People who have lost a leg above the knee need to walk, go down stairs, sit and kneel without fear that the knee will fold. Many also want a leg that doesn't look like medical hardware. This product is a biomimetic, generative-design prosthetic leg for the left side, with an electronically controlled knee. Its outline follows the wearer's sound leg, and its load-bearing shin is shaped to its loads and left in view on the outer side.

Each leg is fitted to one person, and 30 are made a year. It is worn all day, indoors and out, with the wearer's own size 280 shoe. Clinics must be able to align and service it with their usual tools. Both alignment couplings therefore follow the modular pyramid pattern: 18 mm across the top, faces leaning 14 degrees, on a dome of 25 mm radius. Clinics stock 30 mm tube for setting the length.

| Target or limit | Value |
|---|---|
| Wearer | up to 100 kg, ISO 10328 level P5 (2,240 N proof load) |
| Knee flexion | at least 105 degrees |
| Resistance to flexion | at least 100 N m, from straight to 90 degrees |
| Change from free swing to braking | within 50 ms |
| Supply lost | knee must resist flexion by itself |
| Use on one charge | 40 h |
| Environment | -10 to 45 °C, rain |
| Mass with socket, liner and shoe | 4.5 kg at most |
| Calf, outside | 145 mm deep, 120 mm wide at most |
| Knee axis above floor, in the shoe | 500 mm, within 10 mm |
| Alignment at each coupling | at least 6 degrees each way |
| Cost of parts and making | under 9,000 euros a leg, with no tooling to pay off |

**Design reasoning**

**What the leg has to hold**

1. **Three load cases.** I take a hard step as 1,300 N on the forefoot, 110 mm ahead of the shin's centre line. That is 1,300 × 0.110 = 143 N m at the ankle. The knee axis lies 6 mm further back, so its straight stop sees 1,300 × 0.116 = 151 N m. On stairs the knee must brake 100 N m in flexion. The third case is the P5 proof test, with 2,240 N along the shin at the ankle and 2,013 N on the forefoot.

**A knee that brakes but doesn't drive**

2. **Hydraulic damper, no knee motor.** Driving the knee with 100 N m at 2 rad/s takes 200 W, and a 15 Wh battery would feed that for under five minutes. A friction brake wears, and its grip changes when wet. Oil pushed through a valve needs power only to move the valve. The wearer's hip swings the knee, and a spring under the piston helps it forward.

3. **Single axis.** A four-bar knee gains stability from its linkage, but has four pivots to wear. Here the closed valve gives the stability, so one 15 mm axle in two needle bearings replaces them. The damper alone can put 3.7 kN on each bearing, whose life is still to be worked out.

4. **Crank and bore.** The damper's upper pin sits 27.6 mm from the knee axis, and its lower pin 176.5 mm below it. Over 120 degrees the rod moves 45.6 mm. With the knee straight the lever is 19.5 mm, so 100 N m needs 5.1 kN. A 26 mm bore (531 mm²) does that at 9.6 MPa. A 22 mm bore would need 13.5 MPa, too close to the 14 MPa relief setting. At relief the damper pushes with 531 × 14 = 7.4 kN. The crank's dead centre lies 8.5 degrees beyond full flexion, so the rod always goes in as the knee bends and each port keeps its role.

5. **Stops of rubber.** The knee head's nose lands on a 24 × 38 mm polyurethane pad when straight. 151 N m at 43 mm is 3.5 kN, or about 4 MPa, and the proof load makes it 6 MPa. The crank lands on a second pad at full flexion.

**A valve that a small motor can turn**

6. **Balanced rotary spool.** The 8 mm spool is fed by ports that face each other, so oil pressure doesn't press it sideways. I estimate 0.012 N m to turn it, still to be tested. The 13 mm gearmotor is rated at 0.018 N m. At 3,600 degrees/s, the 46 degrees from open to yielding take 13 ms plus acceleration.

7. **Power failure.** A 2 J supercapacitor turns the valve to high resistance. The turn takes about 0.012 × 1.1 = 0.013 J at the spool. After switch-on the valve stays there until this reserve is full.

**A shin that goes round its machinery**

8. **Lattice instead of a central tube.** The damper's lower pin lies straight below the knee, where a tube would run. A tube moved aside needs brackets and loads the knee off-centre. A hollow lattice, 76 mm wide, carries the load round damper and electronics and is the part to be seen. Below it a load sensor clamps the 30 mm tube. A lower lattice, held between frame and sensor, carries the covers there.

9. **Milled 7075-T6.** A metal print would still need its bearing seats and threads machined, and the cost aim doesn't allow paying for both. Milling asks for a room that is open behind, windows that run straight through, and corner radii that a 4 mm cutter can follow.

10. **Tube and pyramids.** The tube has a 2.3 mm wall. 143 N m over its 1,289 mm³ section modulus is 111 MPa. The proof load's 2,013 × 0.110 = 221 N m makes it 172 MPa, against about 500 MPa yield for 7075-T6. At a pyramid, 143 N m puts 143 / 0.029 = 4.9 kN on the set screws. These sit 7.5 mm above a root 12 mm square, which gives 37 N m and 128 MPa (198 MPa at the proof load) before screw preload and notch effect. Both pyramids are therefore titanium grade 5 with a polished 2.5 mm fillet.

**Wires, battery and water**

11. **All electronics on the shin.** The case sits behind the front rail, and the damper behind the case, so no wire crosses the knee. The 7.4 V, 2 Ah pack holds 14.8 Wh. Three leads leave through grommets and end in sealed screw plugs. The damper swings 7.4 degrees, so its motor lead has a loop near the lower pivot. Charging socket and switch face forward under the shin's face.

**Skin for one wearer**

12. **Printed covers, laminated socket.** Socket and covers differ for every wearer, so moulds would never pay off; nylon powder printing needs none, and makes the covers. Those on the shin have 2 mm walls and M3 screws. A printed socket, even with its end thickened from 4 to 9 mm, would see an estimated 12.5 MPa at its spigot against about 15 MPa endurance. That is too thin a margin for a part whose break means a fall. The socket is therefore a carbon laminate of the same shape, which endures an estimated 100 MPa along its cloth. The cloth runs from the wall round the spigot to the floor that the bolts clamp, over a core of resin and chopped fibre. This socket weighs 0.9 kg, 0.34 kg more than a print, and takes a cast and hand work for each wearer.

13. **A closed knee front.** An apron on the knee head and a visor that turns about the knee axis cover the gap at every angle. A rib inside the knee cap passes kneeling load to the frame; how much it bears must be calculated and tested.

**Making**

- Milled: both lattices, knee head, cylinder, foot pyramid.
- Turned: pins, rod, piston, gland, valve parts and tube. Pins, rod and valve spool are hardened and ground.
- Printed in PA12: covers, apron, visor, case and lid.
- Laminated by hand over a cast: socket.
- Laser-cut: pads and gasket.
- Bought: foot springs, foot shell, liner, bearings, seals, gearmotor, battery and connectors. Their makers already carry the tooling.

**Assembly and service**

1. Build the damper with its valve and motor, and fill it with oil under vacuum.
2. Close the case with its leads on.
3. Press bearings and pads into the frame. Fit the case from behind, then sensor and lower lattice from below.
4. Lower in the knee head and push in the axle. Pin the damper at both ends, then fit the encoder and plugs.
5. Clamp the tube, then fit cuff, foot and shoe.
6. Fit the socket, align, and lock the set screws.
7. Screw on the covers. For service they come off first, and the damper leaves as a unit after its plug and two pins.

**Check against the brief**

- 100 kg, P5: to be tested, including fatigue of both lattices, both pyramids, the tube at its clamp and the socket's laminate at its spigot.
- Flexion: met, 120 degrees with the socket set 5 degrees flexed. A socket set more flexed touches the calf before the stop.
- 100 N m to 90 degrees: met, with 7.43 kN × 19.5 mm = 145 N m at both ends of that range. It falls to 100 N m at 103 degrees and 36 N m at 120. Whether a wearer who sits or kneels down drops there stays open until trials. If so, crank or bore must change, though a much longer crank would push the damper out of the calf.
- 50 ms: to be tested; the valve's turn is calculated at 13 ms plus acceleration.
- Supply lost: to be tested.
- 40 h: to be tested. 14.8 Wh / 0.3 W = 49 h, but cold takes some of the pack's capacity.
- -10 to 45 °C and rain: to be tested.
- Mass: missed. Socket group 1.6, knee 0.5, damper 0.65, shin 1.7, foot 0.55, sock and shoe 0.47 make about 5.5 kg. The 1 kg too much is over half the shin's weight, so I see no cheap cut that saves it. Does the buyer accept 5.5 kg, or give up the covers below the knee cap, and with them the outline of the sound leg, to come nearer to 4.5 kg? Even then the heavier groups must lose most of the excess.
- Calf: met, 131 × 105 mm.
- Knee axis: met, about 500 mm with the sole flat.
- Alignment: met, 7 degrees each way at both couplings. Both have the clinics' pyramid (18 mm, 14 degrees, 25 mm radius) and take a 4 mm key. Shield and dome are printed for one alignment, so a large change needs new ones.
- Cost: not costed, so the limit stays open until parts and hours are priced. Printed covers, bought foot springs and milled lattices serve it, as none needs tooling. The socket's cast and hand work add to it with every leg.
- The return spring works at every step with an estimated fatigue safety of only 1.2, so it is a service item. A break could make the wearer stumble, so clinics must swap the whole damper for one with a new spring at a step count that is still to be set before release, well below the shortest life in a fatigue test.

design.py (build123d, millimetres) builds the pieces and their assembly, and ends with product, the parts list, where each made piece names the folder of its shop programs. Its other words: bodies: what moves as one, the first standing still; joins: how the copies of a body hold; joints: a tree, each at 0 in the pose drawn; stops: copies that meet at the end of a range; loops: pins that close a linkage; followers: pushed along until they touch; springs: their two ends; cables: drawn only; order: each copy with the way it comes from, and how far; show: about six seconds of the product at work; stands: false if it is held, hung or bolted down; mounted: what a wall, door or bench holds; pushed: stays until it is moved on; bends: pressed aside as the other moves; carries: the load of its use; yearly: how many are made in a year; spec: the ratings, loads, sizes and flows of such a product; turn: leaves its place by turning; drives: what moves each axis; tolerances: datums, sizes and fits that matter, by piece. Part 1 of 4:

FILE: design.py
"""Left above-knee prosthesis: lattice shin frame, single-axis knee, hydraulic damper with a motor valve, spring foot."""

import math
from bisect import bisect
from collections import namedtuple
from functools import cache
from itertools import accumulate

from build123d import *


# Thigh and shin pieces have their origin where their centre lines meet: x backward, y toward the other leg, z up the limb.
Drilled = namedtuple("Drilled", "at along d depth tap tap_depth pitch", defaults=(0, 0, 0))
LOW = (Align.CENTER, Align.CENTER, Align.MIN)
CORNERS, SIDES = ((1, 1), (-1, 1), (-1, -1), (1, -1)), (1, -1)
DRILL_ANGLE = 118
LEAD_IN, SEAL_LEAD = 0.5, 30  # an O-ring enters its bore over a chamfer of 30 degrees
PRESS, SOFT_PRESS = 0.04, 0.3  # oversize of a wrapped bush in its H7 bore, and of a rubber part
CLEAR = {1.6: 1.8, 3: 3.4, 5: 5.5, 6: 6.6}  # holes that screws pass through

# ---------------------------------------------------------------- knee
KNEE_HEIGHT = 522
POSE, STRAIGHT, FOLDED = 12, 5, 125  # angle of thigh to shin; the socket is set 5 degrees flexed, so the knee travels 120
KNEE_AXIS = (8, -9)  # in the thigh; head, apron and visor have their origin on it
CRANK_PIN, CRANK_END, CRANK_R, FORK_HALF, FORK_ROOT = (20, 19), 30, 8.5, 6.35, 11.5  # the pin's dead centre lies 8.5 degrees beyond the flexion stop
FLANK_LEAN = 35
HUB_R, HEAD_HALF, AXLE_LOCK_TURN = 14, 22, 65
NOSE_X, NOSE_HALF, NOSE_ROOT, NOSE_RISE, NOSE_STEP, NOSE_BROW, NOSE_HOLE = -56, 20.5, -14, 3.5, (-41, 11), -37, (-25, 13, 14.5)
AXLE_D, AXLE_HALF, AXLE_BORE, AXLE_FLAT, AXLE_FLAT_W = 15, 37.5, 8, 6.5, 8  # ground to h5, as the needles run on it
PIN_HEAD_T, PIN_HEAD_RIM, PIN_HEAD_FLAT = 2, 2, 0.5  # axle and pivot pin stop on a head, whose flat is turned like their set screw's
BEARING_D, BEARING_W, BEARING_SEAT = 21, 14, 20.97  # needle bearing HK1514-RS and its R6 seat
THRUST_D, THRUST_T, THRUST_SEAT = 24, 2.5, 0.6
# The flexion stop: sitting back on the heel with 100 N m presses it with 6 MPa, and takes about 1 of the 3 mm that it stands proud
FLEXION_PAD, FLEXION_PAD_AT = (26, 43), 17.5  # its size, and the way from the hub to its middle
STOP_X, STOP_SIZE, STOP_R, STOP_T, STOP_PROUD = -37, (24, 38), 5, 6, 3
CRANK_PIN_D, PIVOT_D, PIVOT_HALF, PIVOT_FLAT, PIVOT_FLAT_W = 8, 12, 35.5, 5.2, 3.3
CRANK_PIN_HEAD, CRANK_PIN_SINK, CRANK_LOCK_Y = 11, (11.5, 2.2), 14
ENCODER_D, ENCODER_T, ENCODER_PITCH, ENCODER_TURN = 22, 6.5, 29, -50

# Two leaves about the knee axis keep the knee's front shut at every angle: the apron is screwed to the head, and the visor, which turns on the thrust washers,
# lies over it until the apron's lower flange draws it out by its spokes; the upper one pushes it home. Their angles are taken upward from straight ahead, with the knee straight
LEAF, LEAF_BORE, LEAF_T, LEAF_GAP = ((44.5, 42.2, 30), (79, 22, 32)), 22, 1.5, 0.6  # corners of the visor's section: radius, half width and blend
LEAF_LOW, VISOR_TOP, SPOKE_ARC, FLANGE_ARC, LEAF_SLACK = -35, 40, 4, 2, 1.5
SPOKE_Y, SPOKE_ROOT, VISOR_EYE, VISOR_TOOTH = 23, 14, 30, (20, 5)  # the tooth meets the bridge when the visor is right out
APRON_RIB_R, APRON_RIB_Y, APRON_RIB_T, APRON_FOOT, APRON_SCREW = 61, 19, 2, (-66, -45.5, 1, 17), (-50.5, 11)

# Modular prosthetic pyramid and receiver, measured from the centre of the dome; four M6 on a 36 mm square
DOME_R, PYRAMID_ROOT, PYRAMID_TOP, PYRAMID_W, PYRAMID_CORNER, PYRAMID_LEAN = 25, 21.5, 33.5, 18, 3.5, 14
PYRAMID_FILLET = 2.5
DOME_BASE, RECEIVER_RIM, RECEIVER_D, RECEIVER_BORE, WINDOW_W, WINDOW_R = 15, 17.5, 44, 25, 26.5, 7.5
GRIP_Z, GRIP_L, FOUR_HOLE, BOLT_ROOM, ALIGNMENT = 29, 14, 36, 11, 7
KNEE_DOME = (-7, 0, 1.5)
PLATE_Z, PLATE_T, PLATE_D, PILOT_D, PILOT_H = 34.5, 5, 63, 38, 2

# ---------------------------------------------------------------- socket and thigh covers
DISC_D, DISC_H, DISC_CUP, DISC_FLOOR, SOCKET_BOLT_R = 80, 21, 72, 12, 27
DISC_Z = KNEE_DOME[2] + PLATE_Z + PLATE_T
SOCKET_WALL, SOCKET_FLOOR, LINER_WALL, LINER_PAD = 4, 78, 3, 10
END_WALL, END_TOP, END_FILLET, SPIGOT_FILLET = 5, 138, 18, 2  # the wall thickens by so much from that height down, and curves into the floor
# Rows: height, front, back, half width, x of the widest line, fullness in front and behind
SOCKET = ((62, -48, 33.5, 40.5, -7, 2, 2), (67, -63, 37, 44.5, -11, 2, 2.1), (77, -77, 38.5, 48.5, -16, 2, 2.2), (100, -87, 39.5, 54, -21, 2.1, 2.2),
          (150, -93.5, 42, 62.5, -24, 2.1, 2.2), (175, -98, 45, 66.5, -25, 2.1, 2.2), (235, -101.5, 49.5, 73, -25, 2.2, 2.2), (272, -102.5, 51, 76, -25, 2.2, 2.3))
BRIM_FROM, BRIM_RISE, FLARE_R, FLARE, LINER_FLARE = 175, 22, 8, 60, 85  # the brim is high over the hip, flares out and ends in a round lip
ISCHIUM_TURN, ISCHIUM_SPAN, ISCHIUM_IN = 50, 65, 6  # the shelf under the seat bone
SEAL_LIPS, SEAL_LIP_H, SEAL_SQUEEZE = (140, 149, 158), 4, 0.9  # they shut the room that the suction valve empties
VALVE_AT, VALVE_TURN, VALVE_D = (-21, 0, 100), 42, 16  # suction valve
VALVE_SEAT = (50, 60)
SLEEVE_D, SLEEVE_L, SLEEVE_FLANGE, SLEEVE_FLANGE_T = 8.5, 7, 13, 1
THIGH = ((-24, -71, 70, 42.5, -8, 2.35, 3), (-6, -73.8, 70, 44, -8, 2.35, 3), (8, -74.5, 70, 44.3, -8, 2.35, 3), (16, -75.8, 70, 44.5, -8, 2.35, 3), (29, -81, 70, 45, -9, 2.25, 3),
         (44, -85, 72, 47.5, -11, 2.25, 3), (84, -90.5, 75, 56.5, -17, 2.25, 3), (124, -95, 78, 63.5, -21, 2.2, 3), (165, -98.5, 80, 69.5, -23, 2.2, 3))
SEAM_Z = 29
SHELF_T, SHELF_Z, TAB_SCREW, TAB_W, KEY_HOLE = 3, 46, (-30, 28), 8, 8.8
DOME_WALL, TONGUE_H, TONGUE_PLAY = 1.5, 3, 0.2
SHIELD_PADS, PAD_D = (((-60, 0, 132), (-1, 0, 0)), ((-25, 30, 115), (0, 1, 0)), ((-25, -30, 115), (0, -1, 0))), 18
SHIELD = ((-110, SEAM_Z, 0), (-27, SEAM_Z, 0), (-24, 51, 1), (8, 63, 4), (11.5, 123, 4), (-15, 134, 60), (-45, 142, 30), (-60, 142, 3), (-65, 51, 0), (-66.5, 51, 0), (-74, 144, 3), (-110, 150, 0))
WING_STEP, WING_FADE = 0.9, 112  # the wing behind the notch is set in, by a crease that fades out upward
DOME = ((-110, SEAM_Z, 0), (-110, -16, 0), (-27, 23, 3), (-27, SEAM_Z, 0))

# ---------------------------------------------------------------- lattice frames
BLADE_FRONT, BLADE_BACK, FRAME_FOOT, BASE_TOP = -7, 19, -213, -203
FRAME_HALF, LATTICE_HALF, ROOM_HALF, CHEEK_HALF, CHEEK_BACK, CHEEK_TOP = 38, 36, 30, 24, 22, 21.5
RAIL_AT, RAIL_LEAN = (-45.8, -200), 5.5
BOW_R, BOW_RUN, RAIL_T, ROOM_CORNER, ROOM_FILLET, STRUT_R = 42, 36, 4.5, 8, 6.4, 1.5
ROOM_TOP, SLOT_R = -56, 8.1
BRIDGE_TOP, BRIDGE_LOW = -10, -47.5
BRIDGE_WINDOW = ((-51, -18, 7), (-43.5, -34.5, 7), (-10.5, -42, 7), (-19, -18, 7))  # it leaves 5 mm or more under both pads
PIVOT, PIVOT_MOUTH, PIVOT_SINK = (6, -187), 13.5, 2.5
RINGS = ((-28, -73), (-14, -161))
ROOT_X = BLADE_FRONT + 0.1
LATTICE = ((-70, FRAME_FOOT, 0), (5, FRAME_FOOT, 0), (5, -80, 0), (ROOT_X, -80, 0), (ROOT_X, -88.5, 2.1), (-23.5, -79.5, 3), (-21.5, -72.5, 3), (-21.5, -70, 3), (-13.5, -62.5, 2.3), (-17, -59, 2.3), (-24.5, -67, 3), (-33, -66.5, 6),
           (-35, -78, 4), (-45, -78.5, 10), (-51, -76, 10), (-70, -76, 0))
WINDOWS = (((-51.8, -82.5, 2.1), (-44.5, -85.5, 2.1), (-46.9, -98.5, 2.1), (-50.9, -98.5, 2.1)),
           ((-41.8, -87.5, 2.5), (-32.5, -87, 5), (-33.5, -137.5, 3), (-46.2, -138.5, 2.5), (-48.8, -106, 6), (-43.8, -101, 6)),
           ((-25.5, -90, 2.5), (-9, -97, 2.5), (-26, -123.5, 2.1)),
           ((ROOT_X, -105, 2.1), (ROOT_X, -148.7, 2.1), (-26.5, -135.5, 3), (-21, -125, 20)),
           ((-26.5, -143, 2.5), (-9.5, -152, 2.1), (-18.5, -156, 3), (-26, -162, 2.5)),
           ((-24.5, -164.5, 2.5), (-8.5, -171, 3), (-20.5, -191, 3), (-24.5, -181, 12)),
           ((-45.8, -142, 2.5), (-34.5, -141, 2.5), (-34.5, -170, 80), (-31, -197, 2.5), (-40.3, -198.5, 2.5)))
BLADE = ((BLADE_FRONT, FRAME_FOOT, 0), (BLADE_BACK, FRAME_FOOT, 0), (BLADE_BACK, -129, 2.1), (27, -141, 2), (30.5, -138, 2), (BLADE_BACK, -120, 6), (BLADE_BACK, -92, 30), (12, -52, 40), (CHEEK_BACK, -15, 30),
         (CHEEK_BACK, 10, 14), (-45, CHEEK_TOP, 3), (-61.5, -7.5, 60), (-47.3, -38, 4), (BLADE_FRONT, BRIDGE_LOW, 6.5))
CHEEK_STEP, CHEEK_WEB = -12, 4.5  # in front of the step the cheeks are thin, and their round edge backs the leaves
FRONT_HALF, FRONT_R, FRONT_WINDOWS = 8.5, 5, ((-88, -136), (-144, -195))
CAP_SCREW_Y, CAP_SCREW_Z, CAP_SCREW_X, CAP_SCREW_SINK, CAP_RIB_T, CAP_LUG = 33, -39, 11, 6.5, 5, 10
CAP_RIB_ARC = (-28, -4)  # the rib that carries a kneeling wearer to the bridge; the visor rests on it
CALF_SCREWS, STRIP_SCREWS = ((6, -80), (6, -160)), (-82, -207)
BASE_BOLTS, BASE_PILOT, LEAD_HOLE, LEAD_HOLE_D = (26, 42), 24, (-25, 0), 8  # the gauge lead's plug passes the hole
DIMPLES = ((12.7, (-11.5, 42.5, -172), (-14.5, 39, -199)), (6.35, (-25.5, 35, -203), (-25, 34.2, -216)), (6.35, (-40.3, 25, -201), (-38.9, 25, -216)))  # hollows between the roots of the struts: a ball and its way

LOWER_TOP, LOWER_PLATE, LOWER_FOOT = -217, 4, -328
LOWER_HALF, LOWER_LATTICE_HALF, LOWER_ROOM_HALF = 35, 33.5, 30
LOWER_RAIL_AT, LOWER_RAIL_LEAN = (-43, LOWER_TOP), 8.5
LOWER_LATTICE = ((-60, LOWER_TOP, 0), (-60, LOWER_FOOT, 0), (-20.3, LOWER_FOOT, 0), (-33, -243.5, 2.5), (-5.9, -241.5, 2.1), (-5.9, -248, 0), (8, -248, 0), (8, -231, 0), (-5.9, -231, 0), (-5.9, -237.7, 2.1),
                 (-33.3, -239.7, 2.5), (-36.5, LOWER_TOP, 0))
GUSSET_HALF, GUSSET = 26.5, ((-60, LOWER_TOP, 0), (0, LOWER_TOP, 0), (0, -229, 0), (-5.9, -229, 0), (-5.9, LOWER_TOP - LOWER_PLATE, 2.1), (-26, LOWER_TOP - LOWER_PLATE, 4),
                             (-34.3, -231.6, 2.1), (-34.2, -232.6, 0), (-37, -236, 0), (-60, -236, 0))
LOWER_BLADE = ((-6, LOWER_TOP, 0), (-6, -318, 2), (0, -318, 2), (BLADE_BACK, -300, 6), (BLADE_BACK, -235.5, 2.1), (30, -235, 1.5), (30, -231, 1.5), (BLADE_BACK, -230.5, 2.1), (BLADE_BACK, LOWER_TOP, 0))
LOWER_FRONT_HALF, LOWER_FRONT_WINDOWS = 6, ((-248, -284), (-296, -317))
LOWER_CALF_SCREW, CUFF_SCREW, LOWER_STRIP_SCREW, CUFF_FRONT_SCREW = (6, -250), (11, -297), -290, -323.5

# ---------------------------------------------------------------- damper: origin on its lower pivot, z along the rod; all but its top
BORE_D, BORE_FOOT, SEAT_D, SEAT_Z, BARREL_R, BARREL_FOOT, BARREL_TOP = 26, 24, 25, 15, 17.5, 12, 123
GLAND_THREAD, GLAND_SEAL_D, GLAND_SEAL_H, GLAND_THREAD_H, PORT_ROOM_Z = 30, 31, 4.5, 12.5, 101.5
LUG_R, LUG_HALF, PIVOT_BUSH_D, PIVOT_BUSH_L, PIVOT_BUSH_OUT, SPACER_D = 11.5, 12.5, 14, 15, 4, 18
BLOCK_BACK, BLOCK_HALF, BLOCK_FRONT, BLOCK_TOP, EAR_TOP, EAR_Y, EAR_BACK = 43.5, 25, 21, 100, 112, 10, 40
SHOULDER_Y, SHOULDER_Z, RISER_SIDE, RISER_CORNER = 15, 52, 20.5, 5
VALVE_X, COLLAR_BORE, COLLAR_Z, VALVE_SLEEVE_D, GALLERY_D = 30, 16, 21, 15, 12
# With the knee straight the accumulator holds 2.5 ml at 1.4 bar, of which -10 C takes 1.1; folded, it has room for oil at 80 C
ACCUMULATOR_D, ACCUMULATOR_Y, ACCUMULATOR_FOOT, ACCUMULATOR_THREAD, CAP_H, CAP_RECESS = 20, -1.5, 49, 22, 6, 3
PASSAGE_Y, FLEXION_Z, EXTENSION_Z, CHECK_Z, LOWER_PORT, UPPER_PORT = 15, 26, 33, 43, (-12.5, 34), (14, 103.5)
BALL_D, CHECK_SEAT, CHECK_PORT, CHECK_LIFT, RELIEF_SEAT, RELIEF_PORT = 5, 7.5, 4, 1.6, 15.5, 3.2
PLUG_L, STOP_THREAD, STOP_REACH, STOP_PIN_D, STOP_HEAD, STOP_FLATS, BONDED_T = 5, 8, 6.5, 3.4, (13, 3), 11, 1
# The relief valve opens at this pressure. With it the knee holds 145 N m straight, 205 at 45 degrees of flexion, 145 at 90, 100 at 103 and still 36 at the stop
OIL_BAR = 140
VALVE_SCREWS = ((-8.5, 9), (7.5, -10))  # uneven, so that gland and housing fit one way only
ROD_D, EYE_R, EYE_HALF, EYE_NECK, EYE_BUSH_D, ROD_SHANK, STUD_D, STUD_L = 10, 7.5, 6, 20, 10, 73, 6, 9
PISTON_H, PISTON_SPIGOT, PISTON_SPIGOT_D, PISTON_PLAY = 12, 6, 19.5, 0.5  # only the guide band touches the bore, and the spigot keeps the spring off it
GLAND_D, GLAND_T, BOSS_D, BOSS_TOP, BOSS_FLATS, ROD_BUSH_D, ROD_BUSH_L, GUIDE_D, GUIDE_FOOT = 35, 2, 25, 5, 22, 12, 12, 18, -18
FLOAT_H, FLOAT_CUP, FLOAT_FLOOR, FLOAT_REST, FLOAT_PLAY = 12, 16, 5, 8, 0.2
BACKUP_T, BACKUP_SPLIT, BACKUP_SCARF = 1, 0.2, 30  # on the O-ring's air side, a back-up ring shuts the gap that the acetal piston needs to grow in
SPOOL_D, SPOOL_TOP, SPOOL_BORE, SPOOL_PLAY, STEM_D, SLOT_W, SLOT_H, COLLAR_D, COLLAR_T = 8, 38, 4, 0.02, 4, 2.05, 4, 15, 3
# Both ways are open at 0; flexion is shut from 59 degrees on, and extension from 115. A stair's yield lies 13 degrees before the flexion notch ends;
# the controller comes to each setting from the open side, which takes up the drive slot's play
VALVE_SWING, VALVE_STAGGER, PORT_D, WINDOW_L, NOTCH_W, NOTCH_R, NOTCH_TAIL, NOTCH_ARC = 120, 56, 2.5, 5.8, 0.8, 2.5, 46, 38
COLLAR_FLAT, HOME_X, HOME_W, HOME_H = -2.1, -6.3, 1.8, 2.5  # the collar meets the sleeve's homing lug 3 degrees past each end
VALVE_FLANGE, VALVE_FLANGE_T, HOUSING_SPIGOT, THERMISTOR_X, THERMISTOR = (25, 27), 2.5, 4.3, -4.5, (2, 6)
HOUSING_D, HOUSING_BORE, HOUSING_L, HOUSING_FLOOR, HOUSING_CUP, HOUSING_FLANGE_T, HOUSING_FOOT_T, WIRE_X = 18, 15, 54, 2.5, 6.5, 3, 6, -6.8
# The terminal cap holds the inner plug and 40 mm of slack wire; its cup is set back to clear the load sensor
TERMINAL_CUP, TERMINAL_L, TERMINAL_X, TERMINAL_BORE, TERMINAL_THREAD, INNER_PLUG = 20, 19, 4.5, 11, (16, 5), (4, 9, 9)
TERMINAL_D, TERMINAL_FLAT, TERMINAL_FLANGE_T, TERMINAL_SCREW_Y, TERMINAL_EAR = 20.5, -9.2, 3, 13, 7
MOTOR_D, MOTOR_L, MOTOR_PILOT, MOTOR_PITCH, MOTOR_SHAFT = 13, 48, 6, 9.5, 6
# Springs: wire, outside, active coils, free length. The return spring works at every step, from 34 N to 93 N at the most, and is shot-peened
RETURN_SPRING, ACCUMULATOR_SPRING, CHECK_SPRING, RELIEF_SPRING = (1.9, 24, 9.5, 101), (1.6, 15.6, 7, 48), (0.3, 4.3, 7, 9), (1.3, 6.6, 8, 22.7)

# ---------------------------------------------------------------- electronics case: x up along the front rail, z backward from it
CASE_ENDS, CASE_HALF, CASE_FRONT, CASE_FLOOR, CASE_RIM, CASE_WALL = (1, 147), 23.5, 8, 13, 31, 5.5
# Switch and charging socket stand on a pod, just under the face of the shin; the cover's notch runs on to the inner side, where a finger gets under the dust cap's tab
PANEL_T, PANEL_X, PANEL_Y, PANEL_Z, POD, PANEL_NOTCH = 3, 134, 8, 4, (17.6, 35), (124.5, 17.5)
JACK_D, JACK_NOSE, JACK_FLANGE, JACK_FLATS, JACK_SEAL, JACK_L = 8, 4, (14, 3), 13, (8.6, 12.4, 1.15), 17  # the flange's flats lie between the well's walls, and its O-ring on the panel
DUST_CAP, DUST_TAB, TETHER = (11, 2.5), (17, 10, 2), (3, 1)
GASKET_T, GASKET_GAP, LID_T, LID_POST = 2, 1.35, 2, 5
LID_SCREWS = [(x, y) for x in (4, 52, 98, 144) for y in (-23, 23)]
BOARD_SIZE, BOARD_X, BOARD_Z, BOARD_T, BOARD_HOLES = (117, 35), 66.5, 25, 1.6, (110, 27)
BATTERY = (102, 35, 11)
GAUGE_EXIT, MOTOR_EXIT, ENCODER_EXIT = (0, 20.7), (27, -10.5), (135.5, 24.5)
ENCODER_PLUG, BATTERY_PLUG, PANEL_PLUG, MOTOR_PLUG_X = (114.5, -13), -3, 6.9, 34.5
LEAD_D, GROMMET_D, LID_GROMMET_D = 2.5, 6, 8  # a lead's inner plug is fitted once it is through its grommet
# Sealed round connectors, M5 to IEC 61076-2-105 and M8 to IEC 61076-2-104: thread, pitch, length of the socket's nose, diameter and length of the plug
Connector = namedtuple("Connector", "thread pitch nose d length")
SMALL_CONNECTOR, LARGE_CONNECTOR = Connector(5, 0.5, 4, 6.5, 15), Connector(8, 1, 6, 10, 20)
VENT_AT, VENT_D = (74.5, -11), 4  # over the buzzer

# ---------------------------------------------------------------- pylon and foot, mostly
SENSOR_FLANGE, FLANGE_T, SENSOR_NECK, SENSOR_NECK_L, SENSOR_L, SENSOR_BORE, PYLON_STOP = (37, 53), 12, 32, 27, 67, 21, 31
PYLON_D, PYLON_WALL = 30, 2.3  # 30 mm prosthetic tube; the bore is that of inch tube
CLAMP_D, CLAMP_LUG, CLAMP_LUG_H, CLAMP_LUG_HALF, CLAMP_SCREW_X, SLIT_W = 35, 26, 14, 9, -20.5, 2
SAW_D, SAW_X, SAW_Z = 50, -34, -56  # where the slit runs out
ANKLE_DOME, ANKLE_CUP, ANKLE_SEAT, ANKLE_TOP = -441, 35, 38, 70
FOOT_PLATE, FOOT_PLATE_T, KEEL_T, HEEL_T = 48, 9, 7, 6
KEEL_TOP = ANKLE_DOME + DOME_BASE - FOOT_PLATE_T
KEEL = ((25, KEEL_TOP), (-33, KEEL_TOP), (-66, -463), (-107, -463), (-140, -470), (-158, -467))
HEEL = ((-104, -470), (-64, -470), (-20, -463), (15, -463), (50, -464))
HEEL_HALF, HEEL_BOLTS, HEEL_BOLT_HEAD, HEEL_BOLT_SUNK, WASHER_T = 20, (-93, 10), 13.44, 0.4, 1.6  # the heads are sunk in the underside, and the nuts lie on the keel
PLATE_BEND, TOE_R, HEEL_R = 25, 20, 18
WEDGE_L = 22  # with the wedge, a step of 1300 N closes 12 of the 18 mm under the rear bolt heads
# The plates lie on the shell's sole from toe to ball and at the heel; its toe pocket grips the keel, and a lip with a lead-in locks over the heel plate
SHELL_SQUEEZE, TOE_POCKET, HEEL_LIP, ARCH_GAP = 0.5, 30, 9, 3
SHELL_ROOF = ((50, -440, 10), (50, -400, 0), (-34, -400, 0), (-34, -428, 10), (-72, -449, 20), (-106, -451, 10))

# ---------------------------------------------------------------- shin covers
COVER_WALL, COVER_GAP, SCREW_SEAT = 2, 0.15, 3.5
SHIN = ((40, -77, 62, 50.5, -8, 2.3, 3), (20, -78, 62, 50.5, -8, 2.3, 3), (0, -78.5, 63, 51, -8, 2.4, 3), (-15, -77.5, 64, 51, -7, 2.4, 3), (-30, -74.5, 66, 50.5, -6, 2.4, 2.8), (-50, -67, 68, 50, -3, 2.5, 2.6),
        (-66, -63.2, 69, 50, 0, 2.6, 2.4), (-88, -62.5, 69.5, 51, 3, 2.6, 2.3), (-115, -60.5, 70, 52.5, 5, 2.6, 2.3), (-160, -56.5, 66, 51, 5, 2.6, 2.3), (-195, -53, 60, 48, 5, 2.6, 2.3),
        (-227, -48.5, 56.5, 46, 5, 2.6, 2.3), (-265, -41, 53.5, 43.5, 6, 2.6, 2.3), (-303, -34.5, 52, 41.5, 7, 2.6, 2.3), (-335, -30, 52, 39, 8, 2.5, 2.3), (-360, -28.5, 52.5, 35.5, 11, 2.3, 2.3), (-388, -28, 54, 32, 13, 2.2, 2.2))
CAP = ((-95, 12, 0), (-95, -60, 0), (-35, -55, 60), (-10, -52, 14), (8, -26, 50), (15, 0, 5), (-8, 14, 4), (-21, 33, 2), (-48, 26, 80))
EARS = (*CAP[:4], (-3.5, -42, 0), (19.7, -36, 0), (20, -21, 40), (23.5, 0, 40), (21, 20.5, 4), (-8, 15, 2), *CAP[-2:])  # the cap takes the tops of the calf's covers, which would not fit the printer
EAR_SEAM, SEAM_W = ((8, -26), (15.3, 0), (16.5, 21)), 0.8  # where these tops meet the smooth facet behind the ribs
RIB_H, RIB_PITCH, RIB_GAP, RIB_LEAN, RIB_RIM = 1.2, 4.3, 1.7, 9, 1.5
SCOOP = ((21, -50, 30), (34.5, -68, 60), (46, -78.5, 60), (60, -94, 20), (90, -113, 0))
SIDE_WINDOW = ((-10, -45, 0), (18, -92, 60), (27, -120, 80), (28.5, -215, 300), (24, -256, 40), (15.5, -272, 0))
CUFF_TOP = ((-60, -319, 0), (-4, -317, 2), (15.5, -272, 0), (46, -300, 30), (90, -322, 0))
STRIP_EDGE = ((-44.5, -30, 0), (-57, -76, 4), (-44.6, -214, 80), (-24, -330, 0))
# y and z of the land that blunts the calf cover's front edge, on its inside behind the shin strip
CALF_LAND = ((38, -50, 0), (26.5, -76, 0), (29.5, -110, 0), (29.5, -165, 0), (26.5, -210, 0), (26.5, -235, 0), (25, -265, 0), (25, -330, 0))
CUFF_FOOT, BACK_SEAM_Y, STITCH_PITCH = -384, -22, 7
SEAM_TURN = ((22, -361), 19)  # centre and radius on which the dashed seam swings forward above the sock
FLUTE_W, FLUTE_DEPTH, FLUTE_PITCH, FLUTE_LEAN = 3, 0.5, 8.5, 35
FLUTED = ((-95, -66, 0), (-95, -381, 0), (38, -381, 0), (44, -290, 0), (57, -112, 0), (18, -66, 0))
LUGS, LUG_Y, LUG_T = ((-128, 62), (-200, 50), (-270, 44)), -16, 4.5  # height, and x of the face that is screwed up

# ---------------------------------------------------------------- shoe, sock and foot shell
# Sections fan out from toe to ankle: x and z on the instep, x and z on the sole or heel, half width, share of the way to the widest line, fullness on each side
LAST = ((-158, -443, -158, -486, 43, 0.72, 2.5, 4), (-140, -441, -138, -491, 48, 0.72, 2.4, 4), (-110, -431, -105, -496, 52, 0.76, 2.2, 4), (-85, -418, -65, -495, 50, 0.78, 2.1, 4),
        (-68, -407, -20, -486, 45, 0.78, 2.2, 4), (-58, -400, 30, -482, 43, 0.72, 2.3, 3.8), (-53, -394, 70, -480, 43, 0.66, 2.3, 3.2), (-50, -390, 87, -464, 43, 0.62, 2.3, 2.6),
        (-47, -385, 85, -438, 42, 0.58, 2.2, 2.3), (-44, -378, 79, -410, 41.5, 0.52, 2.2, 2.2), (-42, -370, 73, -385, 41.5, 0.5, 2.2, 2.2), (-39, -346, 71, -356, 41.5, 0.5, 2.2, 2.2))
FOOT = (*LAST[:-3], (-43, -378, 77, -410, 41.5, 0.52, 2.2, 2.2), (-38, -370, 65, -385, 41, 0.5, 2.2, 2.2), (-35, -346, 60, -356, 41, 0.5, 2.2, 2.2))
TOE_DEPTH, UPPER_T, SOCK_T, STITCH_DEPTH, STITCH_W = 35, 4, 1.6, 1, 1.4
SOCK_TOP, SHELL_TOP = CUFF_FOOT - 1, -426
WELT = ((-210, -457, 0), (-185, -467, 60), (-140, -480, 200), (-88, -487, 120), (-30, -472, 80), (7, -473, 20), (32, -465, 40), (105, -464, 0))
TREAD_TOP = ((-210, -463, 0), (-188, -474, 60), (-160, -486, 150), (-95, -502, 120), (-52, -497, 30), (-28, -486, 20), (-8, -486, 20), (12, -494, 20), (29, -498, 6), (40, -489, 4), (50, -496, 4), (64, -485, 5), (80, -490, 6), (105, -486, 0))
GROUND = ((-210, -470, 0), (-188, -485, 60), (-143, -503, 150), (-89, -514, 200), (-38, -510, 2), (-32, -493, 5), (-12, -490, 10), (2, -504, 12), (26, -509, 20), (84, -508, 8), (105, -497, 0))
SOLE_PLAN = ((-199, 0), (-191, 27), (-165, 46), (-130, 54), (-92, 56.5), (-55, 52), (-15, 46.5), (25, 47), (60, 44), (84, 27), (93, 0))
TREAD_CUTS, TREAD_W = (-168, -143, -117, -89, -60, 32, 62, 82), 5
COLLAR = ((-60, -340, 0), (-42, -352, 0), (-30, -352, 6), (-16, -368, 8), (-19, -377, 0), (-14, -377, 3), (14, -399, 60), (44, -413, 18), (57, -386, 10), (66, -380, 6), (100, -386, 0), (100, -340, 0))
PIPING, PIPING_W = ((-22, -376), (-14, -377), (14, -398), (36, -408), (48, -403), (57, -387), (66, -381), (85, -383)), 5  # the bead along the collar
STITCHING = (((-190, -446), (-176, -448), (-159, -452), (-129, -457), (-99, -464), (-89, -473), (-84, -490)),
             ((-91, -470), (-62, -469), (-30, -463), (-6, -458), (22, -454)),
             ((4, -477), (23, -453), (39, -438), (58, -423), (90, -413)),
             ((57, -470), (59, -445), (67, -434), (90, -432)),
             ((-128, -440), (-106, -438), (-89, -438), (-69, -433), (-45, -428), (-18, -431), (-2, -426), (17, -426), (30, -433), (35, -442)),
             ((-168, -449), (-135, -449), (-88, -447), (-31, -445), (17, -440), (30, -434)),
             ((-118, -456), (-94, -459), (-66, -459), (-37, -457), (14, -451)),
             ((-160, -444), (-142, -455)), ((-135, -441), (-97, -464)), ((-105, -438), (-60, -469)), ((-75, -435), (-37, -464)), ((-47, -428), (-11, -459)), ((-18, -431), (14, -455)), ((8, -426), (28, -448)),
             ((-112, -428), (-109, -434), (-96, -436), (-76, -429), (-53, -417)),
             ((-99, -420), (-86, -429), (-61, -417), (-48, -403), (-31, -385), (-18, -377)),
             ((-44, -404), (-28, -389), (-17, -384), (12, -405), (30, -415), (45, -415), (57, -405), (64, -390), (80, -390)),
             ((-50, -382), (-32, -385)), ((-44, -360), (-31, -358), (-22, -369), (-24, -378)))
MIDSOLE_LINES = (((8, -472), (-10, -487)), ((18, -490), (34, -476), (48, -474)), ((34, -476), (33, -490)), ((44, -485), (58, -474), (90, -476)))
DIAL_AT, DIAL_WAY, DIAL_D = (-26, -32, -407), (-0.2, -0.92, 0.33), 31
LACE_GUIDES = ((-83, 24, -427), (-60, 23, -414))
LACES, LACE_W, LACE_H = (((-87, -426), (-101, -421)), ((-80, -423), (-80, -410)), ((-65, -414), (-79, -408)), ((-57, -410), (-58, -394)), ((-40, -400), (-59, -392))), 1.8, 1.3
HEEL_LOOP = ((74, -412, 0), (92, -402, 9), (92, -385, 8), (76, -378, 4), (71, -392, 0))


# ================================================================ helpers
def turned_by(point, degrees):
    """A point (x, z) of the thigh as the shin sees it at that knee angle."""
    c, s = math.cos(math.radians(degrees)), math.sin(math.radians(degrees))
    return point[0] * c + point[1] * s, point[1] * c - point[0] * s


def crank_pin(degrees):
    """Where the shin sees the crank pin at that knee angle."""
    return tuple(a + b for a, b in zip(turned_by(KNEE_AXIS, POSE), turned_by(CRANK_PIN, degrees)))


def damper_length(degrees):
    return math.dist(crank_pin(degrees), PIVOT)


def damper_lean(degrees):
    return math.degrees(math.asin((crank_pin(degrees)[0] - PIVOT[0]) / damper_length(degrees)))


def ball_rise(d):
    """How far a valve ball's centre stands from a rim of that diameter."""
    return math.sqrt(BALL_D ** 2 - d ** 2) / 2


def blend(*corners):
    """An outline through corners (x, y, radius)."""
    area = sum(a[0] * b[1] - b[0] * a[1] for a, b in zip(corners, corners[1:] + corners[:1]))
    corners = corners if area > 0 else corners[::-1]
    edges, ends = [], []
    for before, (x, y, r), after in zip(corners[-1:] + corners[:-1], corners, corners[1:] + corners[:1]):
        here = Vector(x, y)
        u, v = (Vector(*before[:2]) - here).normalized(), (Vector(*after[:2]) - here).normalized()
        half = math.acos(max(-1, min(1, u.dot(v)))) / 2
        ends.append((here + u * (r / math.tan(half)), here + (u + v).normalized() * (r / math.sin(half) - r) if r else None, here + v * (r / math.tan(half))))
    for (a, top, b), (c, _, _) in zip(ends, ends[1:] + ends[:1]):
        edges += [Edge.make_three_point_arc(a, top, b)] if top else []
        edges += [Edge.make_line(b, c)] if (c - b).length > 1e-6 else []
    return Face(Wire(edges))


def rounded(length, width, r):
    return blend(*((x * length / 2, y * width / 2, r) for x, y in CORNERS))


def drawn_in(corners, by):
    return Face(blend(*corners).outer_wire().offset_2d(-by, Kind.INTERSECTION))


def above(line, z=400):
    """All that lies over a line of corners."""
    return blend(*line, (line[-1][0], z, 0), (line[0][0], z, 0))


def across(outline, y0=-100, y1=None):
    """A side outline drawn out from y0 to y1, or to both sides."""
    y1 = -y0 if y1 is None else y1
    return Compound([Solid.extrude(Plane.XZ.offset(-y0) * face, (0, y1 - y0, 0)) for face in outline.faces()])


def stroke(line, width):
    """A band of that width along a line of points."""
    points, left, right = [Vector(*p[:2]) for p in line], [], []
    for k, p in enumerate(points):
        ways = [(b - a).normalized() for a, b in zip(points[max(k - 1, 0):], points[max(k - 1, 0) + 1:k + 2])]
        way = (ways[0] + ways[-1]).normalized()
        out = Vector(-way.Y, way.X) * (width / 2 / way.dot(ways[0]))
        left, right = left + [p + out], [p - out] + right
    return blend(*((p.X, p.Y, 0) for p in left + right))


def half_section(outside, inside=()):
    """Half of a round piece's section, from lists of (diameter, z) that both run upward."""
    inside = inside or ((0, outside[0][1]), (0, outside[-1][1]))
    return Plane.XZ * blend(*((d / 2, z, 0) for d, z in (*outside, *inside[::-1])))


def ring(bore, outside, z0, z1):
    return Solid.revolve(half_section(((outside, z0), (outside, z1)), ((bore, z0), (bore, z1))), 360, Axis.Z)


def peg(at, along, d, length):
    return Solid.make_cylinder(d / 2, length, Plane(at, z_dir=along))


def ball_track(d, start, end):
    """The room that a ball sweeps on a straight way."""
    way, r = Vector(end) - Vector(start), d / 2
    return Plane(start, z_dir=way).location * Solid.revolve(Plane.XZ * blend((0, -r, 0), (r, -r, r), (r, way.length + r, r), (0, way.length + r, 0)), 360, Axis.Z)


def block(x0, x1, y0, y1, z0, z1):
    return Solid.make_box(x1 - x0, y1 - y0, z1 - z0, Plane((x0, y0, z0)))


def drill(*holes):
    """Cuts drilled holes with their points; a thread is plain, at its major diameter."""
    cuts = []
    for h in holes:
        point = h.d / 2 / math.tan(math.radians(DRILL_ANGLE / 2))
        thread = ((h.tap, -1), (h.tap, h.tap_depth), (h.d, h.tap_depth)) if h.tap else ((h.d, -1),)
        profile = blend((0, -1, 0), *((d / 2, z, 0) for d, z in (*thread, (h.d, h.depth))), (0, h.depth + point, 0))
        cuts.append(Plane(h.at, z_dir=h.along).location * Solid.revolve(Plane.XZ * profile, 360, Axis.Z))
    add(cuts, mode=Mode.SUBTRACT)


def tapped(at, along, size, thread, depth=None, pitch=None):
    """A metric tapped hole, drilled three pitches past its thread."""
    pitch = pitch or {2.5: 0.45, 3: 0.5, 4: 0.7, 5: 0.8, 6: 1, 8: 1.25}[size]
    return Drilled(tuple(at), tuple(along), round((size - pitch) * 20 + 0.01) / 20 if size < 4 else round(size - pitch + 0.001, 1), depth or thread + 3 * pitch, size, thread, pitch)


def countersink(seat, inward, length):
    """The way of a countersunk M3 screw whose head lies at seat."""
    profile = half_section(((6.8, -25), (6.8, 0), (6.72, 0), (3.4, 1.66), (3.4, length)))
    return Plane(seat, z_dir=inward).location * Solid.revolve(profile, 360, Axis.Z)


def section(x0, z0, x1, z1, half, share, n0, n1):
    """A closed curve from (x0, z0) to (x1, z1), widest at that share of the way; n is 2 for an ellipse and more for a fuller half."""
    a, b = Vector(x0, 0, z0), Vector(x1, 0, z1)
    centre, edges = a + (b - a) * share, []
    for reach, n in ((a - centre, n0), (b - centre, n1)):
        turns = [k * math.pi / 200 for k in range(201)]
        fine = [(reach.length * abs(math.sin(t)) ** (2 / n) * (0 < k < 200), half * math.copysign(abs(math.cos(t)) ** (2 / n), math.cos(t))) for k, t in enumerate(turns)]
        run = [0, *accumulate(math.dist(p, q) for p, q in zip(fine, fine[1:]))]
        spots = [(bisect(run, s := run[-1] * k / 12) - 1, s) for k in range(1, 12)]
        flat = [fine[0], *([p + (q - p) * (s - run[i]) / (run[i + 1] - run[i]) for p, q in zip(fine[i], fine[i + 1])] for i, s in spots), fine[-1]]
        way, step = reach.normalized(), run[-1] / 12
        edges.append(Edge.make_spline([centre + way * u + Vector(0, y, 0) for u, y in flat], [way * step, way * -step], parameters=list(range(13)), scale=False))
    return Wire(edges)


def even(rows, count):
    """Rows at even steps, on curves that pass through the given ones and never overshoot them."""
    steps = [max(math.dist(a[:2], b[:2]), math.dist(a[2:4], b[2:4]), abs(a[4] - b[4])) for a, b in zip(rows, rows[1:])]
    rates = [[(v - u) / h for u, v in zip(a, b)] for a, b, h in zip(rows, rows[1:], steps)]
    slopes = [rates[0], *([2 * p * q / (p + q) if p * q > 0 else 0 for p, q in zip(a, b)] for a, b in zip(rates, rates[1:])), rates[-1]]
    out = []
    for i in range(count):
        s, k = i * sum(steps) / (count - 1), 0
        while k < len(steps) - 1 and s > steps[k]:
            s, k = s - steps[k], k + 1
        t, h = s / steps[k], steps[k]
        out.append([(1 + 2 * t) * (1 - t) ** 2 * a + t * (1 - t) ** 2 * h * p + t * t * (3 - 2 * t) * b + t * t * (t - 1) * h * q for a, b, p, q in zip(rows[k], rows[k + 1], slopes[k], slopes[k + 1])])
    return out


def inset(rows, wall):
    """The rows of the face that lies a wall's thickness inside."""
    inner = []
    for k, (x0, z0, x1, z1, half, *shape) in enumerate(rows):
        before, after = rows[max(k - 1, 0)], rows[min(k + 1, len(rows) - 1)]
        way = Vector(x1 - x0, z1 - z0).normalized()
        moves = [Vector(after[i] - before[i], after[i + 1] - before[i + 1]) for i in (0, 2)]
        a, b = (wall / max(abs(way.cross(m.normalized()).Z), 0.5) for m in moves)
        side = wall * math.hypot(1, 2 * (after[4] - before[4]) / (moves[0] + moves[1]).length)
        inner.append((x0 + way.X * a, z0 + way.Y * a, x1 - way.X * b, z1 - way.Y * b, half - side, *shape))
    return inner


def levels(rows, wall):
    return inset([(front, z, back, z, half, (widest - front) / (back - front), n0, n1) for z, front, back, half, widest, n0, n1 in rows], wall)


@cache
def limb(rows, wall=0):
    """The smooth body of thigh or shin, or the room inside its wall."""
    return Solid.make_loft([section(*row) for row in even(levels(rows, wall), 28)])


@cache
def foot(rows, wall=0):
    """The shoe's last, closed by a dome at the toe, or a layer inside it."""
    inner = inset(rows, wall)
    x, top, _, low, half, *shape = inner[0]
    z = (top + low) / 2
    toe = [(u := x - (TOE_DEPTH - wall) * math.sqrt(1 - f * f), z + (top - z) * f, u, z + (low - z) * f, half * f, *shape) for f in (0.12, 0.3, 0.5, 0.7, 0.85, 0.95)]
    return Solid.make_loft([section(*row) for row in even(toe + inner, 36)])


def rail_plane(at, lean):
    """Across a frame's front rail: x backward from its face, z up along it."""
    c, s = math.cos(math.radians(lean)), math.sin(math.radians(lean))
    return Plane((at[0], 0, at[1]), x_dir=(c, 0, s), z_dir=(-s, 0, c))


def on_rail(plane, z, behind=0):
    """The point of a rail's face at height z, or that far behind it."""
    return plane.origin + plane.z_dir * ((z - plane.origin.Z) / plane.z_dir.Z) + plane.x_dir * behind


def bow(plane, half, wall=0, front=0, corner=0):
    """The U-shaped body of a lattice frame, or the room inside it, as a long bar."""
    r, middle = BOW_R - wall, half - BOW_R
    nose = middle + math.sqrt(r * r - (BOW_RUN - front) ** 2)
    with BuildSketch() as outline:
        with BuildLine():
            Polyline((BOW_RUN, half - wall), (130, half - wall), (130, wall - half), (BOW_RUN, wall - half))
            for side in SIDES:
                RadiusArc((front, side * nose), (BOW_RUN, side * (half - wall)), side * r)
            Line((front, nose), (front, -nose))
        make_face()
        if corner:
            fillet(outline.vertices().group_by(Axis.X)[0], corner)
    return Solid.extrude(plane.offset(-200) * outline.face(), plane.z_dir * 400)


def strut_edges(part, half):
    """The edges where a lattice's bowed outside meets its windows."""
    skin = [f for f in part.faces() if (f.geom_type == GeomType.CYLINDER and abs(f.radius - BOW_R) < 0.01) or (f.geom_type == GeomType.PLANE and abs(abs(f.center().Y) - half) < 0.01)]
    walls = [f for f in part.faces() if abs(f.normal_at().Y) < 1e-6 and not (f.geom_type == GeomType.PLANE and (abs(f.normal_at().Z) > 0.9999 and f.area > 900 or f.normal_at().X > 0.9999 and f.center().X > 0 or f.normal_at().X < -0.98 and f.area > 2000))]
    return [e for e in dict.fromkeys(e for f in skin for e in f.edges()) if any(e in f.edges() for f in walls)]


# ================================================================ sizes that follow from the others
RAIL, LOWER_RAIL = rail_plane(RAIL_AT, RAIL_LEAN), rail_plane(LOWER_RAIL_AT, LOWER_RAIL_LEAN)
CASE_PLANE = Plane(RAIL.origin, x_dir=RAIL.z_dir, z_dir=RAIL.x_dir)
THIGH_AXIS, SHIN_AXIS = (Vector(x, 0, z) for x, z in (KNEE_AXIS, turned_by(KNEE_AXIS, POSE)))
HEAD_DOME = tuple(Vector(KNEE_DOME) - THIGH_AXIS)
HEAD_TOP = HEAD_DOME[2] + DOME_BASE
BRIDGE_LEAN = 180 - FOLDED - FLANK_LEAN
BRIDGE_BACK = Plane(Pos(SHIN_AXIS) * Rot(0, 90 - BRIDGE_LEAN, 0) * Pos(FLEXION_PAD_AT, 0, -HUB_R - STOP_PROUD))
VISOR_TRAVEL = FOLDED - STRAIGHT - (VISOR_TOP - LEAF_LOW - SPOKE_ARC - FLANGE_ARC) + 2 * LEAF_SLACK
DAMPER_L, DAMPER_LEAN = damper_length(POSE), damper_lean(POSE)
ROD_OUT, ROD_IN = damper_length(STRAIGHT) - DAMPER_L, DAMPER_L - damper_length(FOLDED)
PISTON_Z = DAMPER_L - EYE_NECK - ROD_SHANK - PISTON_H
OIL_RATIO = (ROD_D / ACCUMULATOR_D) ** 2
FLOAT_Z = ACCUMULATOR_FOOT + FLOAT_REST + ROD_OUT * OIL_RATIO
BALL_Y, RELIEF_BALL_X = CHECK_SEAT + ball_rise(CHECK_PORT), RELIEF_SEAT + ball_rise(RELIEF_PORT)
CHECK_SPRING_Y, RELIEF_SPRING_X = (centre + ball_rise(outer - 2 * wire) for centre, (wire, outer, *_) in ((BALL_Y, CHECK_SPRING), (RELIEF_BALL_X, RELIEF_SPRING)))
HOUSING_TOP = HOUSING_FLOOR + HOUSING_CUP
MOTOR_Z = BARREL_FOOT - VALVE_FLANGE_T - HOUSING_TOP
SENSOR_TOP = LOWER_TOP - LOWER_PLATE
PYLON_TOP, PYLON_FOOT = SENSOR_TOP - PYLON_STOP, ANKLE_DOME + ANKLE_SEAT
FOUR_HOLES = [(x * FOUR_HOLE / 2, y * FOUR_HOLE / 2) for x, y in CORNERS]
BASE_HOLES = [(x * BASE_BOLTS[0] / 2, y * BASE_BOLTS[1] / 2) for x, y in CORNERS]
SOCKET_HOLES = [(x * SOCKET_BOLT_R, y * SOCKET_BOLT_R) for x, y in ((1, 0), (0, 1), (-1, 0), (0, -1))]
BOARD_SCREWS = [(x * BOARD_HOLES[0] / 2, y * BOARD_HOLES[1] / 2) for x, y in CORNERS]
ENCODER_SCREWS = [turned_by((side * ENCODER_PITCH / 2, 0), ENCODER_TURN) for side in SIDES]
UP, DOWN, BACK, FORE, IN, OUT = (0, 0, 1), (0, 0, -1), (1, 0, 0), (-1, 0, 0), (0, 1, 0), (0, -1, 0)

# Where the four set screws of a receiver touch the pyramid, and the way out along each
GRIP_X = PYRAMID_W / 2 - (PYRAMID_TOP - GRIP_Z) * math.tan(math.radians(PYRAMID_LEAN))
GRIPS = [(Vector(GRIP_X, 0, GRIP_Z).rotate(Axis.Z, a), Vector(1, 0, 0).rotate(Axis.Y, PYRAMID_LEAN).rotate(Axis.Z, a)) for a in (0, 90, 180, 270)]
GRIP_HOLES = [tapped(tip + way * (GRIP_L + 1), -way, 8, GRIP_L - 1, GRIP_L + 1) for tip, way in GRIPS]


# ================================================================ thigh
def pyramid_section(z):
    taper = (PYRAMID_TOP - z) * math.tan(math.radians(PYRAMID_LEAN))
    return rounded(PYRAMID_W - 2 * taper, PYRAMID_W - 2 * taper, PYRAMID_CORNER - taper)


@cache
def pyramid():
    with BuildPart() as part:
        Sphere(DOME_R)
        add(block(-30, 30, -30, 30, DOME_BASE, PYRAMID_ROOT), mode=Mode.INTERSECT)
        loft([Plane.XY.offset(z) * pyramid_section(z) for z in (PYRAMID_ROOT, PYRAMID_TOP)], ruled=True)
        fillet(part.faces().filter_by(Axis.Z).sort_by(Axis.Z)[1].inner_wires()[0].edges(), PYRAMID_FILLET)
    return part.part


def receiver(outside, inside, window_top):
    with BuildPart() as part:
        revolve(half_section(outside, inside))
        Sphere(DOME_R, mode=Mode.SUBTRACT)
        with BuildSketch():
            RectangleRounded(WINDOW_W, WINDOW_W, WINDOW_R)
        extrude(amount=window_top, mode=Mode.SUBTRACT)
        drill(*GRIP_HOLES)
    return part.part


RECEIVER_NOSE = ((RECEIVER_D - 6, RECEIVER_RIM), (RECEIVER_D, RECEIVER_RIM + 2.5))
PLATE_TOP = PLATE_Z + PLATE_T
SOCKET_RECEIVER = (*RECEIVER_NOSE, (RECEIVER_D, PLATE_Z), (PLATE_D - 1, PLATE_Z), (PLATE_D, PLATE_Z + 0.5), (PLATE_D, PLATE_TOP), (PILOT_D - 0.1, PLATE_TOP),
                   (PILOT_D - 0.1, PLATE_TOP + PILOT_H - LEAD_IN), (PILOT_D - 1.1, PLATE_TOP + PILOT_H))

def make_socket_receiver():
    with BuildPart() as part:
        add(receiver(SOCKET_RECEIVER, ((RECEIVER_BORE, RECEIVER_RIM), (RECEIVER_BORE, PLATE_TOP + PILOT_H)), 50))
        with Locations(*FOUR_HOLES):
            Hole(CLEAR[6] / 2, 50)
        add([peg((x, y, PLATE_Z), DOWN, BOLT_ROOM, PLATE_Z) for x, y in FOUR_HOLES], mode=Mode.SUBTRACT)
    return part.part


DISC_OUTSIDE = ((DISC_D - 5, 0), (DISC_D - 1.4, 1), (DISC_D, 3), (DISC_D, DISC_H - 0.5), (DISC_D - 1, DISC_H))
DISC_INSIDE = ((PILOT_D + 1, 0), (PILOT_D, LEAD_IN), (PILOT_D, DISC_FLOOR), (DISC_CUP, DISC_FLOOR), (DISC_CUP, DISC_H - 1.2), (DISC_CUP + 2.4, DISC_H))
DISC_HOLES = [tapped((x, y, 0), UP, 6, DISC_FLOOR + 2) for x, y in FOUR_HOLES + SOCKET_HOLES]
TAB_SCREWS = [(TAB_SCREW[0], side * TAB_SCREW[1]) for side in SIDES]
SHIELD_TAPS = [tapped((x - KNEE_DOME[0], y, 0), UP, 3, 7.5) for x, y in TAB_SCREWS]


def make_end_disc():
    with BuildPart() as part:
        revolve(half_section(DISC_OUTSIDE, DISC_INSIDE))
        drill(*DISC_HOLES, *SHIELD_TAPS)
    return part.part


def socket_ring(z, wall, flare=0, beyond=0, inward=0):
    """A line round the socket at that depth in its wall; on the brim it is turned out by flare degrees."""
    rows = even(levels(SOCKET, wall), 200)
    k = min(max(bisect([row[1] for row in rows], z), 1), len(rows) - 1)
    front, _, back, _, half, share, *fullness = (a + (b - a) * (z - rows[k - 1][1]) / (rows[k][1] - rows[k - 1][1]) for a, b in zip(rows[k - 1], rows[k]))
    centre, high = front + (back - front) * share, max(z - BRIM_FROM, 0) / (SOCKET[-1][0] - BRIM_FROM)
    c, s, points = math.cos(math.radians(flare)), math.sin(math.radians(flare)), []
    for turn in range(-180, 180, 15):
        out = Vector(1, 0, 0).rotate(Axis.Z, turn)
        depth, n = (back - centre, fullness[1]) if out.X > 0 else (centre - front, fullness[0])
        shelf_in = ISCHIUM_IN * high * high * (3 - 2 * high) * math.cos(min(abs(turn - ISCHIUM_TURN) / ISCHIUM_SPAN, 1) * math.pi / 2) ** 2
        bend_r = FLARE_R + wall + 2 * shelf_in
        r = (abs(out.X / depth) ** n + abs(out.Y / half) ** n) ** (-1 / n) - shelf_in - inward + bend_r * (1 - c) + beyond * s
        points.append(Vector(centre, 0, z - BRIM_RISE * out.Y * high ** 2 + bend_r * s + beyond * c - 2 * shelf_in) + out * r)
    return Wire([Edge.make_spline(points, periodic=True, parameters=list(range(len(points) + 1)))])


def thickening(z, floor):
    """How far the socket's thick end and its fillet stand in from the plain wall."""
    low = max(END_TOP - z, 0) / (END_TOP - SOCKET_FLOOR)
    return END_WALL * low * low * (3 - 2 * low) + END_FILLET - math.sqrt(END_FILLET ** 2 - max(floor + END_FILLET - z, 0) ** 2)


def socket_wall(floor, wall):
    """Rings from a floor up to the brim, closer together toward both ends."""
    heights = [floor + (SOCKET[-1][0] - floor) * (1 - math.cos(k * math.pi / 18)) / 2 for k in range(19)]
    return [socket_ring(z, wall, inward=thickening(z, floor) if wall >= SOCKET_WALL else 0) for z in heights]


def cup(outside, inside, flare):
    """A skin up the outside, round the flared lip and down the inside; each side is (floor, depth in the socket's wall)."""
    top, mid, r = SOCKET[-1][0], (outside[1] + inside[1]) / 2, (inside[1] - outside[1]) / 2
    up, down = ([*socket_wall(floor, wall), *(socket_ring(top, wall, flare * k / 5) for k in range(1, 6))] for floor, wall in (outside, inside))
    lip = [socket_ring(top, mid - r * math.cos(k * math.pi / 5), flare, r * math.sin(k * math.pi / 5)) for k in range(1, 5)]
    skins = [Shell.make_loft(rings).face() for rings in (up, [up[-1], *lip, down[-1]], down[::-1])]
    return Solid(Shell([*skins, Face(up[0]), Face(down[0])]))


VALVE_WAY = Vector(1, 0, 0).rotate(Axis.Z, VALVE_TURN)
SOCKET_SEAT = DISC_Z + DISC_FLOOR + SLEEVE_L


def make_socket():
    r = DISC_CUP / 2 - 0.2
    spigot = blend((0, DISC_FLOOR, 0), (r, DISC_FLOOR, 0), (r, DISC_H, SPIGOT_FILLET), (r + SPIGOT_FILLET, DISC_H, 0), (0, DISC_H + 2, 0))
    with BuildPart() as part:
        add(cup((SOCKET[0][0], 0), (SOCKET_FLOOR, SOCKET_WALL), FLARE))
        add(peg(Vector(VALVE_AT) + VALVE_WAY * VALVE_SEAT[0], VALVE_WAY, VALVE_D + 10, VALVE_SEAT[1] - VALVE_SEAT[0]) - Solid.make_loft(socket_wall(SOCKET_FLOOR, SOCKET_WALL / 2)))
        add(Pos(KNEE_DOME[0], 0, DISC_Z) * Solid.revolve(Plane.XZ * spigot, 360, Axis.Z))
        for x, y in SOCKET_HOLES:
            seat = (KNEE_DOME[0] + x, y, SOCKET_SEAT - SLEEVE_FLANGE_T)
            add([peg(seat, UP, SLEEVE_FLANGE + 0.6, END_TOP - seat[2]), peg(seat, DOWN, SLEEVE_D + 0.5, 12)], mode=Mode.SUBTRACT)
        add([peg(VALVE_AT, VALVE_WAY, VALVE_D + 0.3, 80), peg(Vector(VALVE_AT) + VALVE_WAY * VALVE_SEAT[1], VALVE_WAY, VALVE_D + 9, 10)], mode=Mode.SUBTRACT)
    return part.part


def make_liner():
    with BuildPart() as part:
        add(cup((SOCKET_FLOOR, SOCKET_WALL + 0.1), (SOCKET_FLOOR + LINER_PAD, SOCKET_WALL + LINER_WALL), LINER_FLARE))
        for z in SEAL_LIPS:
            lip, root = (Solid.make_loft([socket_ring(h, wall) for h in (z - past, z + SEAL_LIP_H + past)]) for wall, past in ((SOCKET_WALL - SEAL_SQUEEZE, 0), (SOCKET_WALL + LINER_WALL / 2, 1)))
            add(lip - root)
    return part.part


def make_bolt_sleeve():
    return round_piece(((SLEEVE_D, -SLEEVE_L), (SLEEVE_D, -SLEEVE_FLANGE_T), (SLEEVE_FLANGE, -SLEEVE_FLANGE_T), (SLEEVE_FLANGE, 0)), ((CLEAR[6], -SLEEVE_L), (CLEAR[6], 0)))


def make_suction_valve():
    with BuildPart() as part:
        revolve(half_section(((VALVE_D, -4), (VALVE_D, 0), (23, 0), (23, 2), (20, 3.5), (11, 3.5), (10, 6))))
    return part.part


def tabs(z, wall):
    """Two tabs that reach in from that depth in the side walls, and are screwed up under the end disc."""
    with BuildPart() as part:
        with BuildSketch(Plane.XY.offset(z)):
            for x, y in TAB_SCREWS:
                SlotCenterPoint((x, 1.5 * y), (x, y), TAB_W)
            with Locations(*TAB_SCREWS):
                Circle(CLEAR[3] / 2, mode=Mode.SUBTRACT)
        extrude(amount=SHELF_T)
    return [tab & limb(THIGH, wall) for tab in part.solids()]


KEY_WAY = (GRIPS[2][0] + KNEE_DOME, GRIPS[2][1], KEY_HOLE, 80)  # for the front alignment screw and its key


def make_thigh_shield():
    socket, (notch_x, notch_z, _) = Solid.make_loft(socket_wall(SOCKET[0][0], -0.03)), SHIELD[2]
    wing = tuple((z, front, back, half - WING_STEP * (WING_FADE - z) / (WING_FADE - notch_z), *shape) for z, front, back, half, *shape in THIGH)
    with BuildPart() as part:
        add(limb(THIGH) & across(blend(*SHIELD)))
        add(block(notch_x - 0.5, 30, -80, 80, notch_z - 6, WING_FADE - 4) - limb(wing), mode=Mode.SUBTRACT)
        add(limb(THIGH, COVER_WALL), mode=Mode.SUBTRACT)
        add([(peg(at, way, PAD_D, 50) & limb(THIGH, 1)) - socket for at, way in SHIELD_PADS])
        add((limb(THIGH, 1) & block(-110, TAB_SCREW[0], -60, 60, SHELF_Z, SHELF_Z + SHELF_T)) - peg(KNEE_DOME, UP, DISC_D + 0.6, 60))
        add(tabs(DISC_Z - SHELF_T, 1))
    return part.part


def make_knee_dome():
    """Its tongue stands inside the shield, and rises at both ends to the tabs."""
    tongue, top, (x0, x1) = COVER_WALL + TONGUE_PLAY, DISC_Z - SHELF_T, (TAB_SCREW[0] - TAB_W / 2, DOME[-1][0])
    outline = blend((-110, SEAM_Z - 1, 0), (x1, SEAM_Z - 1, 0), (x1, top, 0), (x0, top, 0), (x0 - TAB_W, SEAM_Z + TONGUE_H, 0), (-110, SEAM_Z + TONGUE_H, 0))
    with BuildPart() as part:
        add(limb(THIGH) & across(blend(*DOME)))
        add(across(stroke(((-110, SEAM_Z), (0, SEAM_Z)), 1.2)) - limb(THIGH, 0.7), mode=Mode.SUBTRACT)
        add(limb(THIGH, DOME_WALL) & under(SEAM_Z - COVER_WALL), mode=Mode.SUBTRACT)
        add(limb(THIGH, tongue) & across(outline))
        add(limb(THIGH, tongue + COVER_WALL), mode=Mode.SUBTRACT)
        add(tabs(top - SHELF_T, tongue + 1))
        add(peg(*KEY_WAY), mode=Mode.SUBTRACT)
    return part.part


CRANK_CENTRE = turned_by((HUB_R - CRANK_R, CRANK_END), FLANK_LEAN)
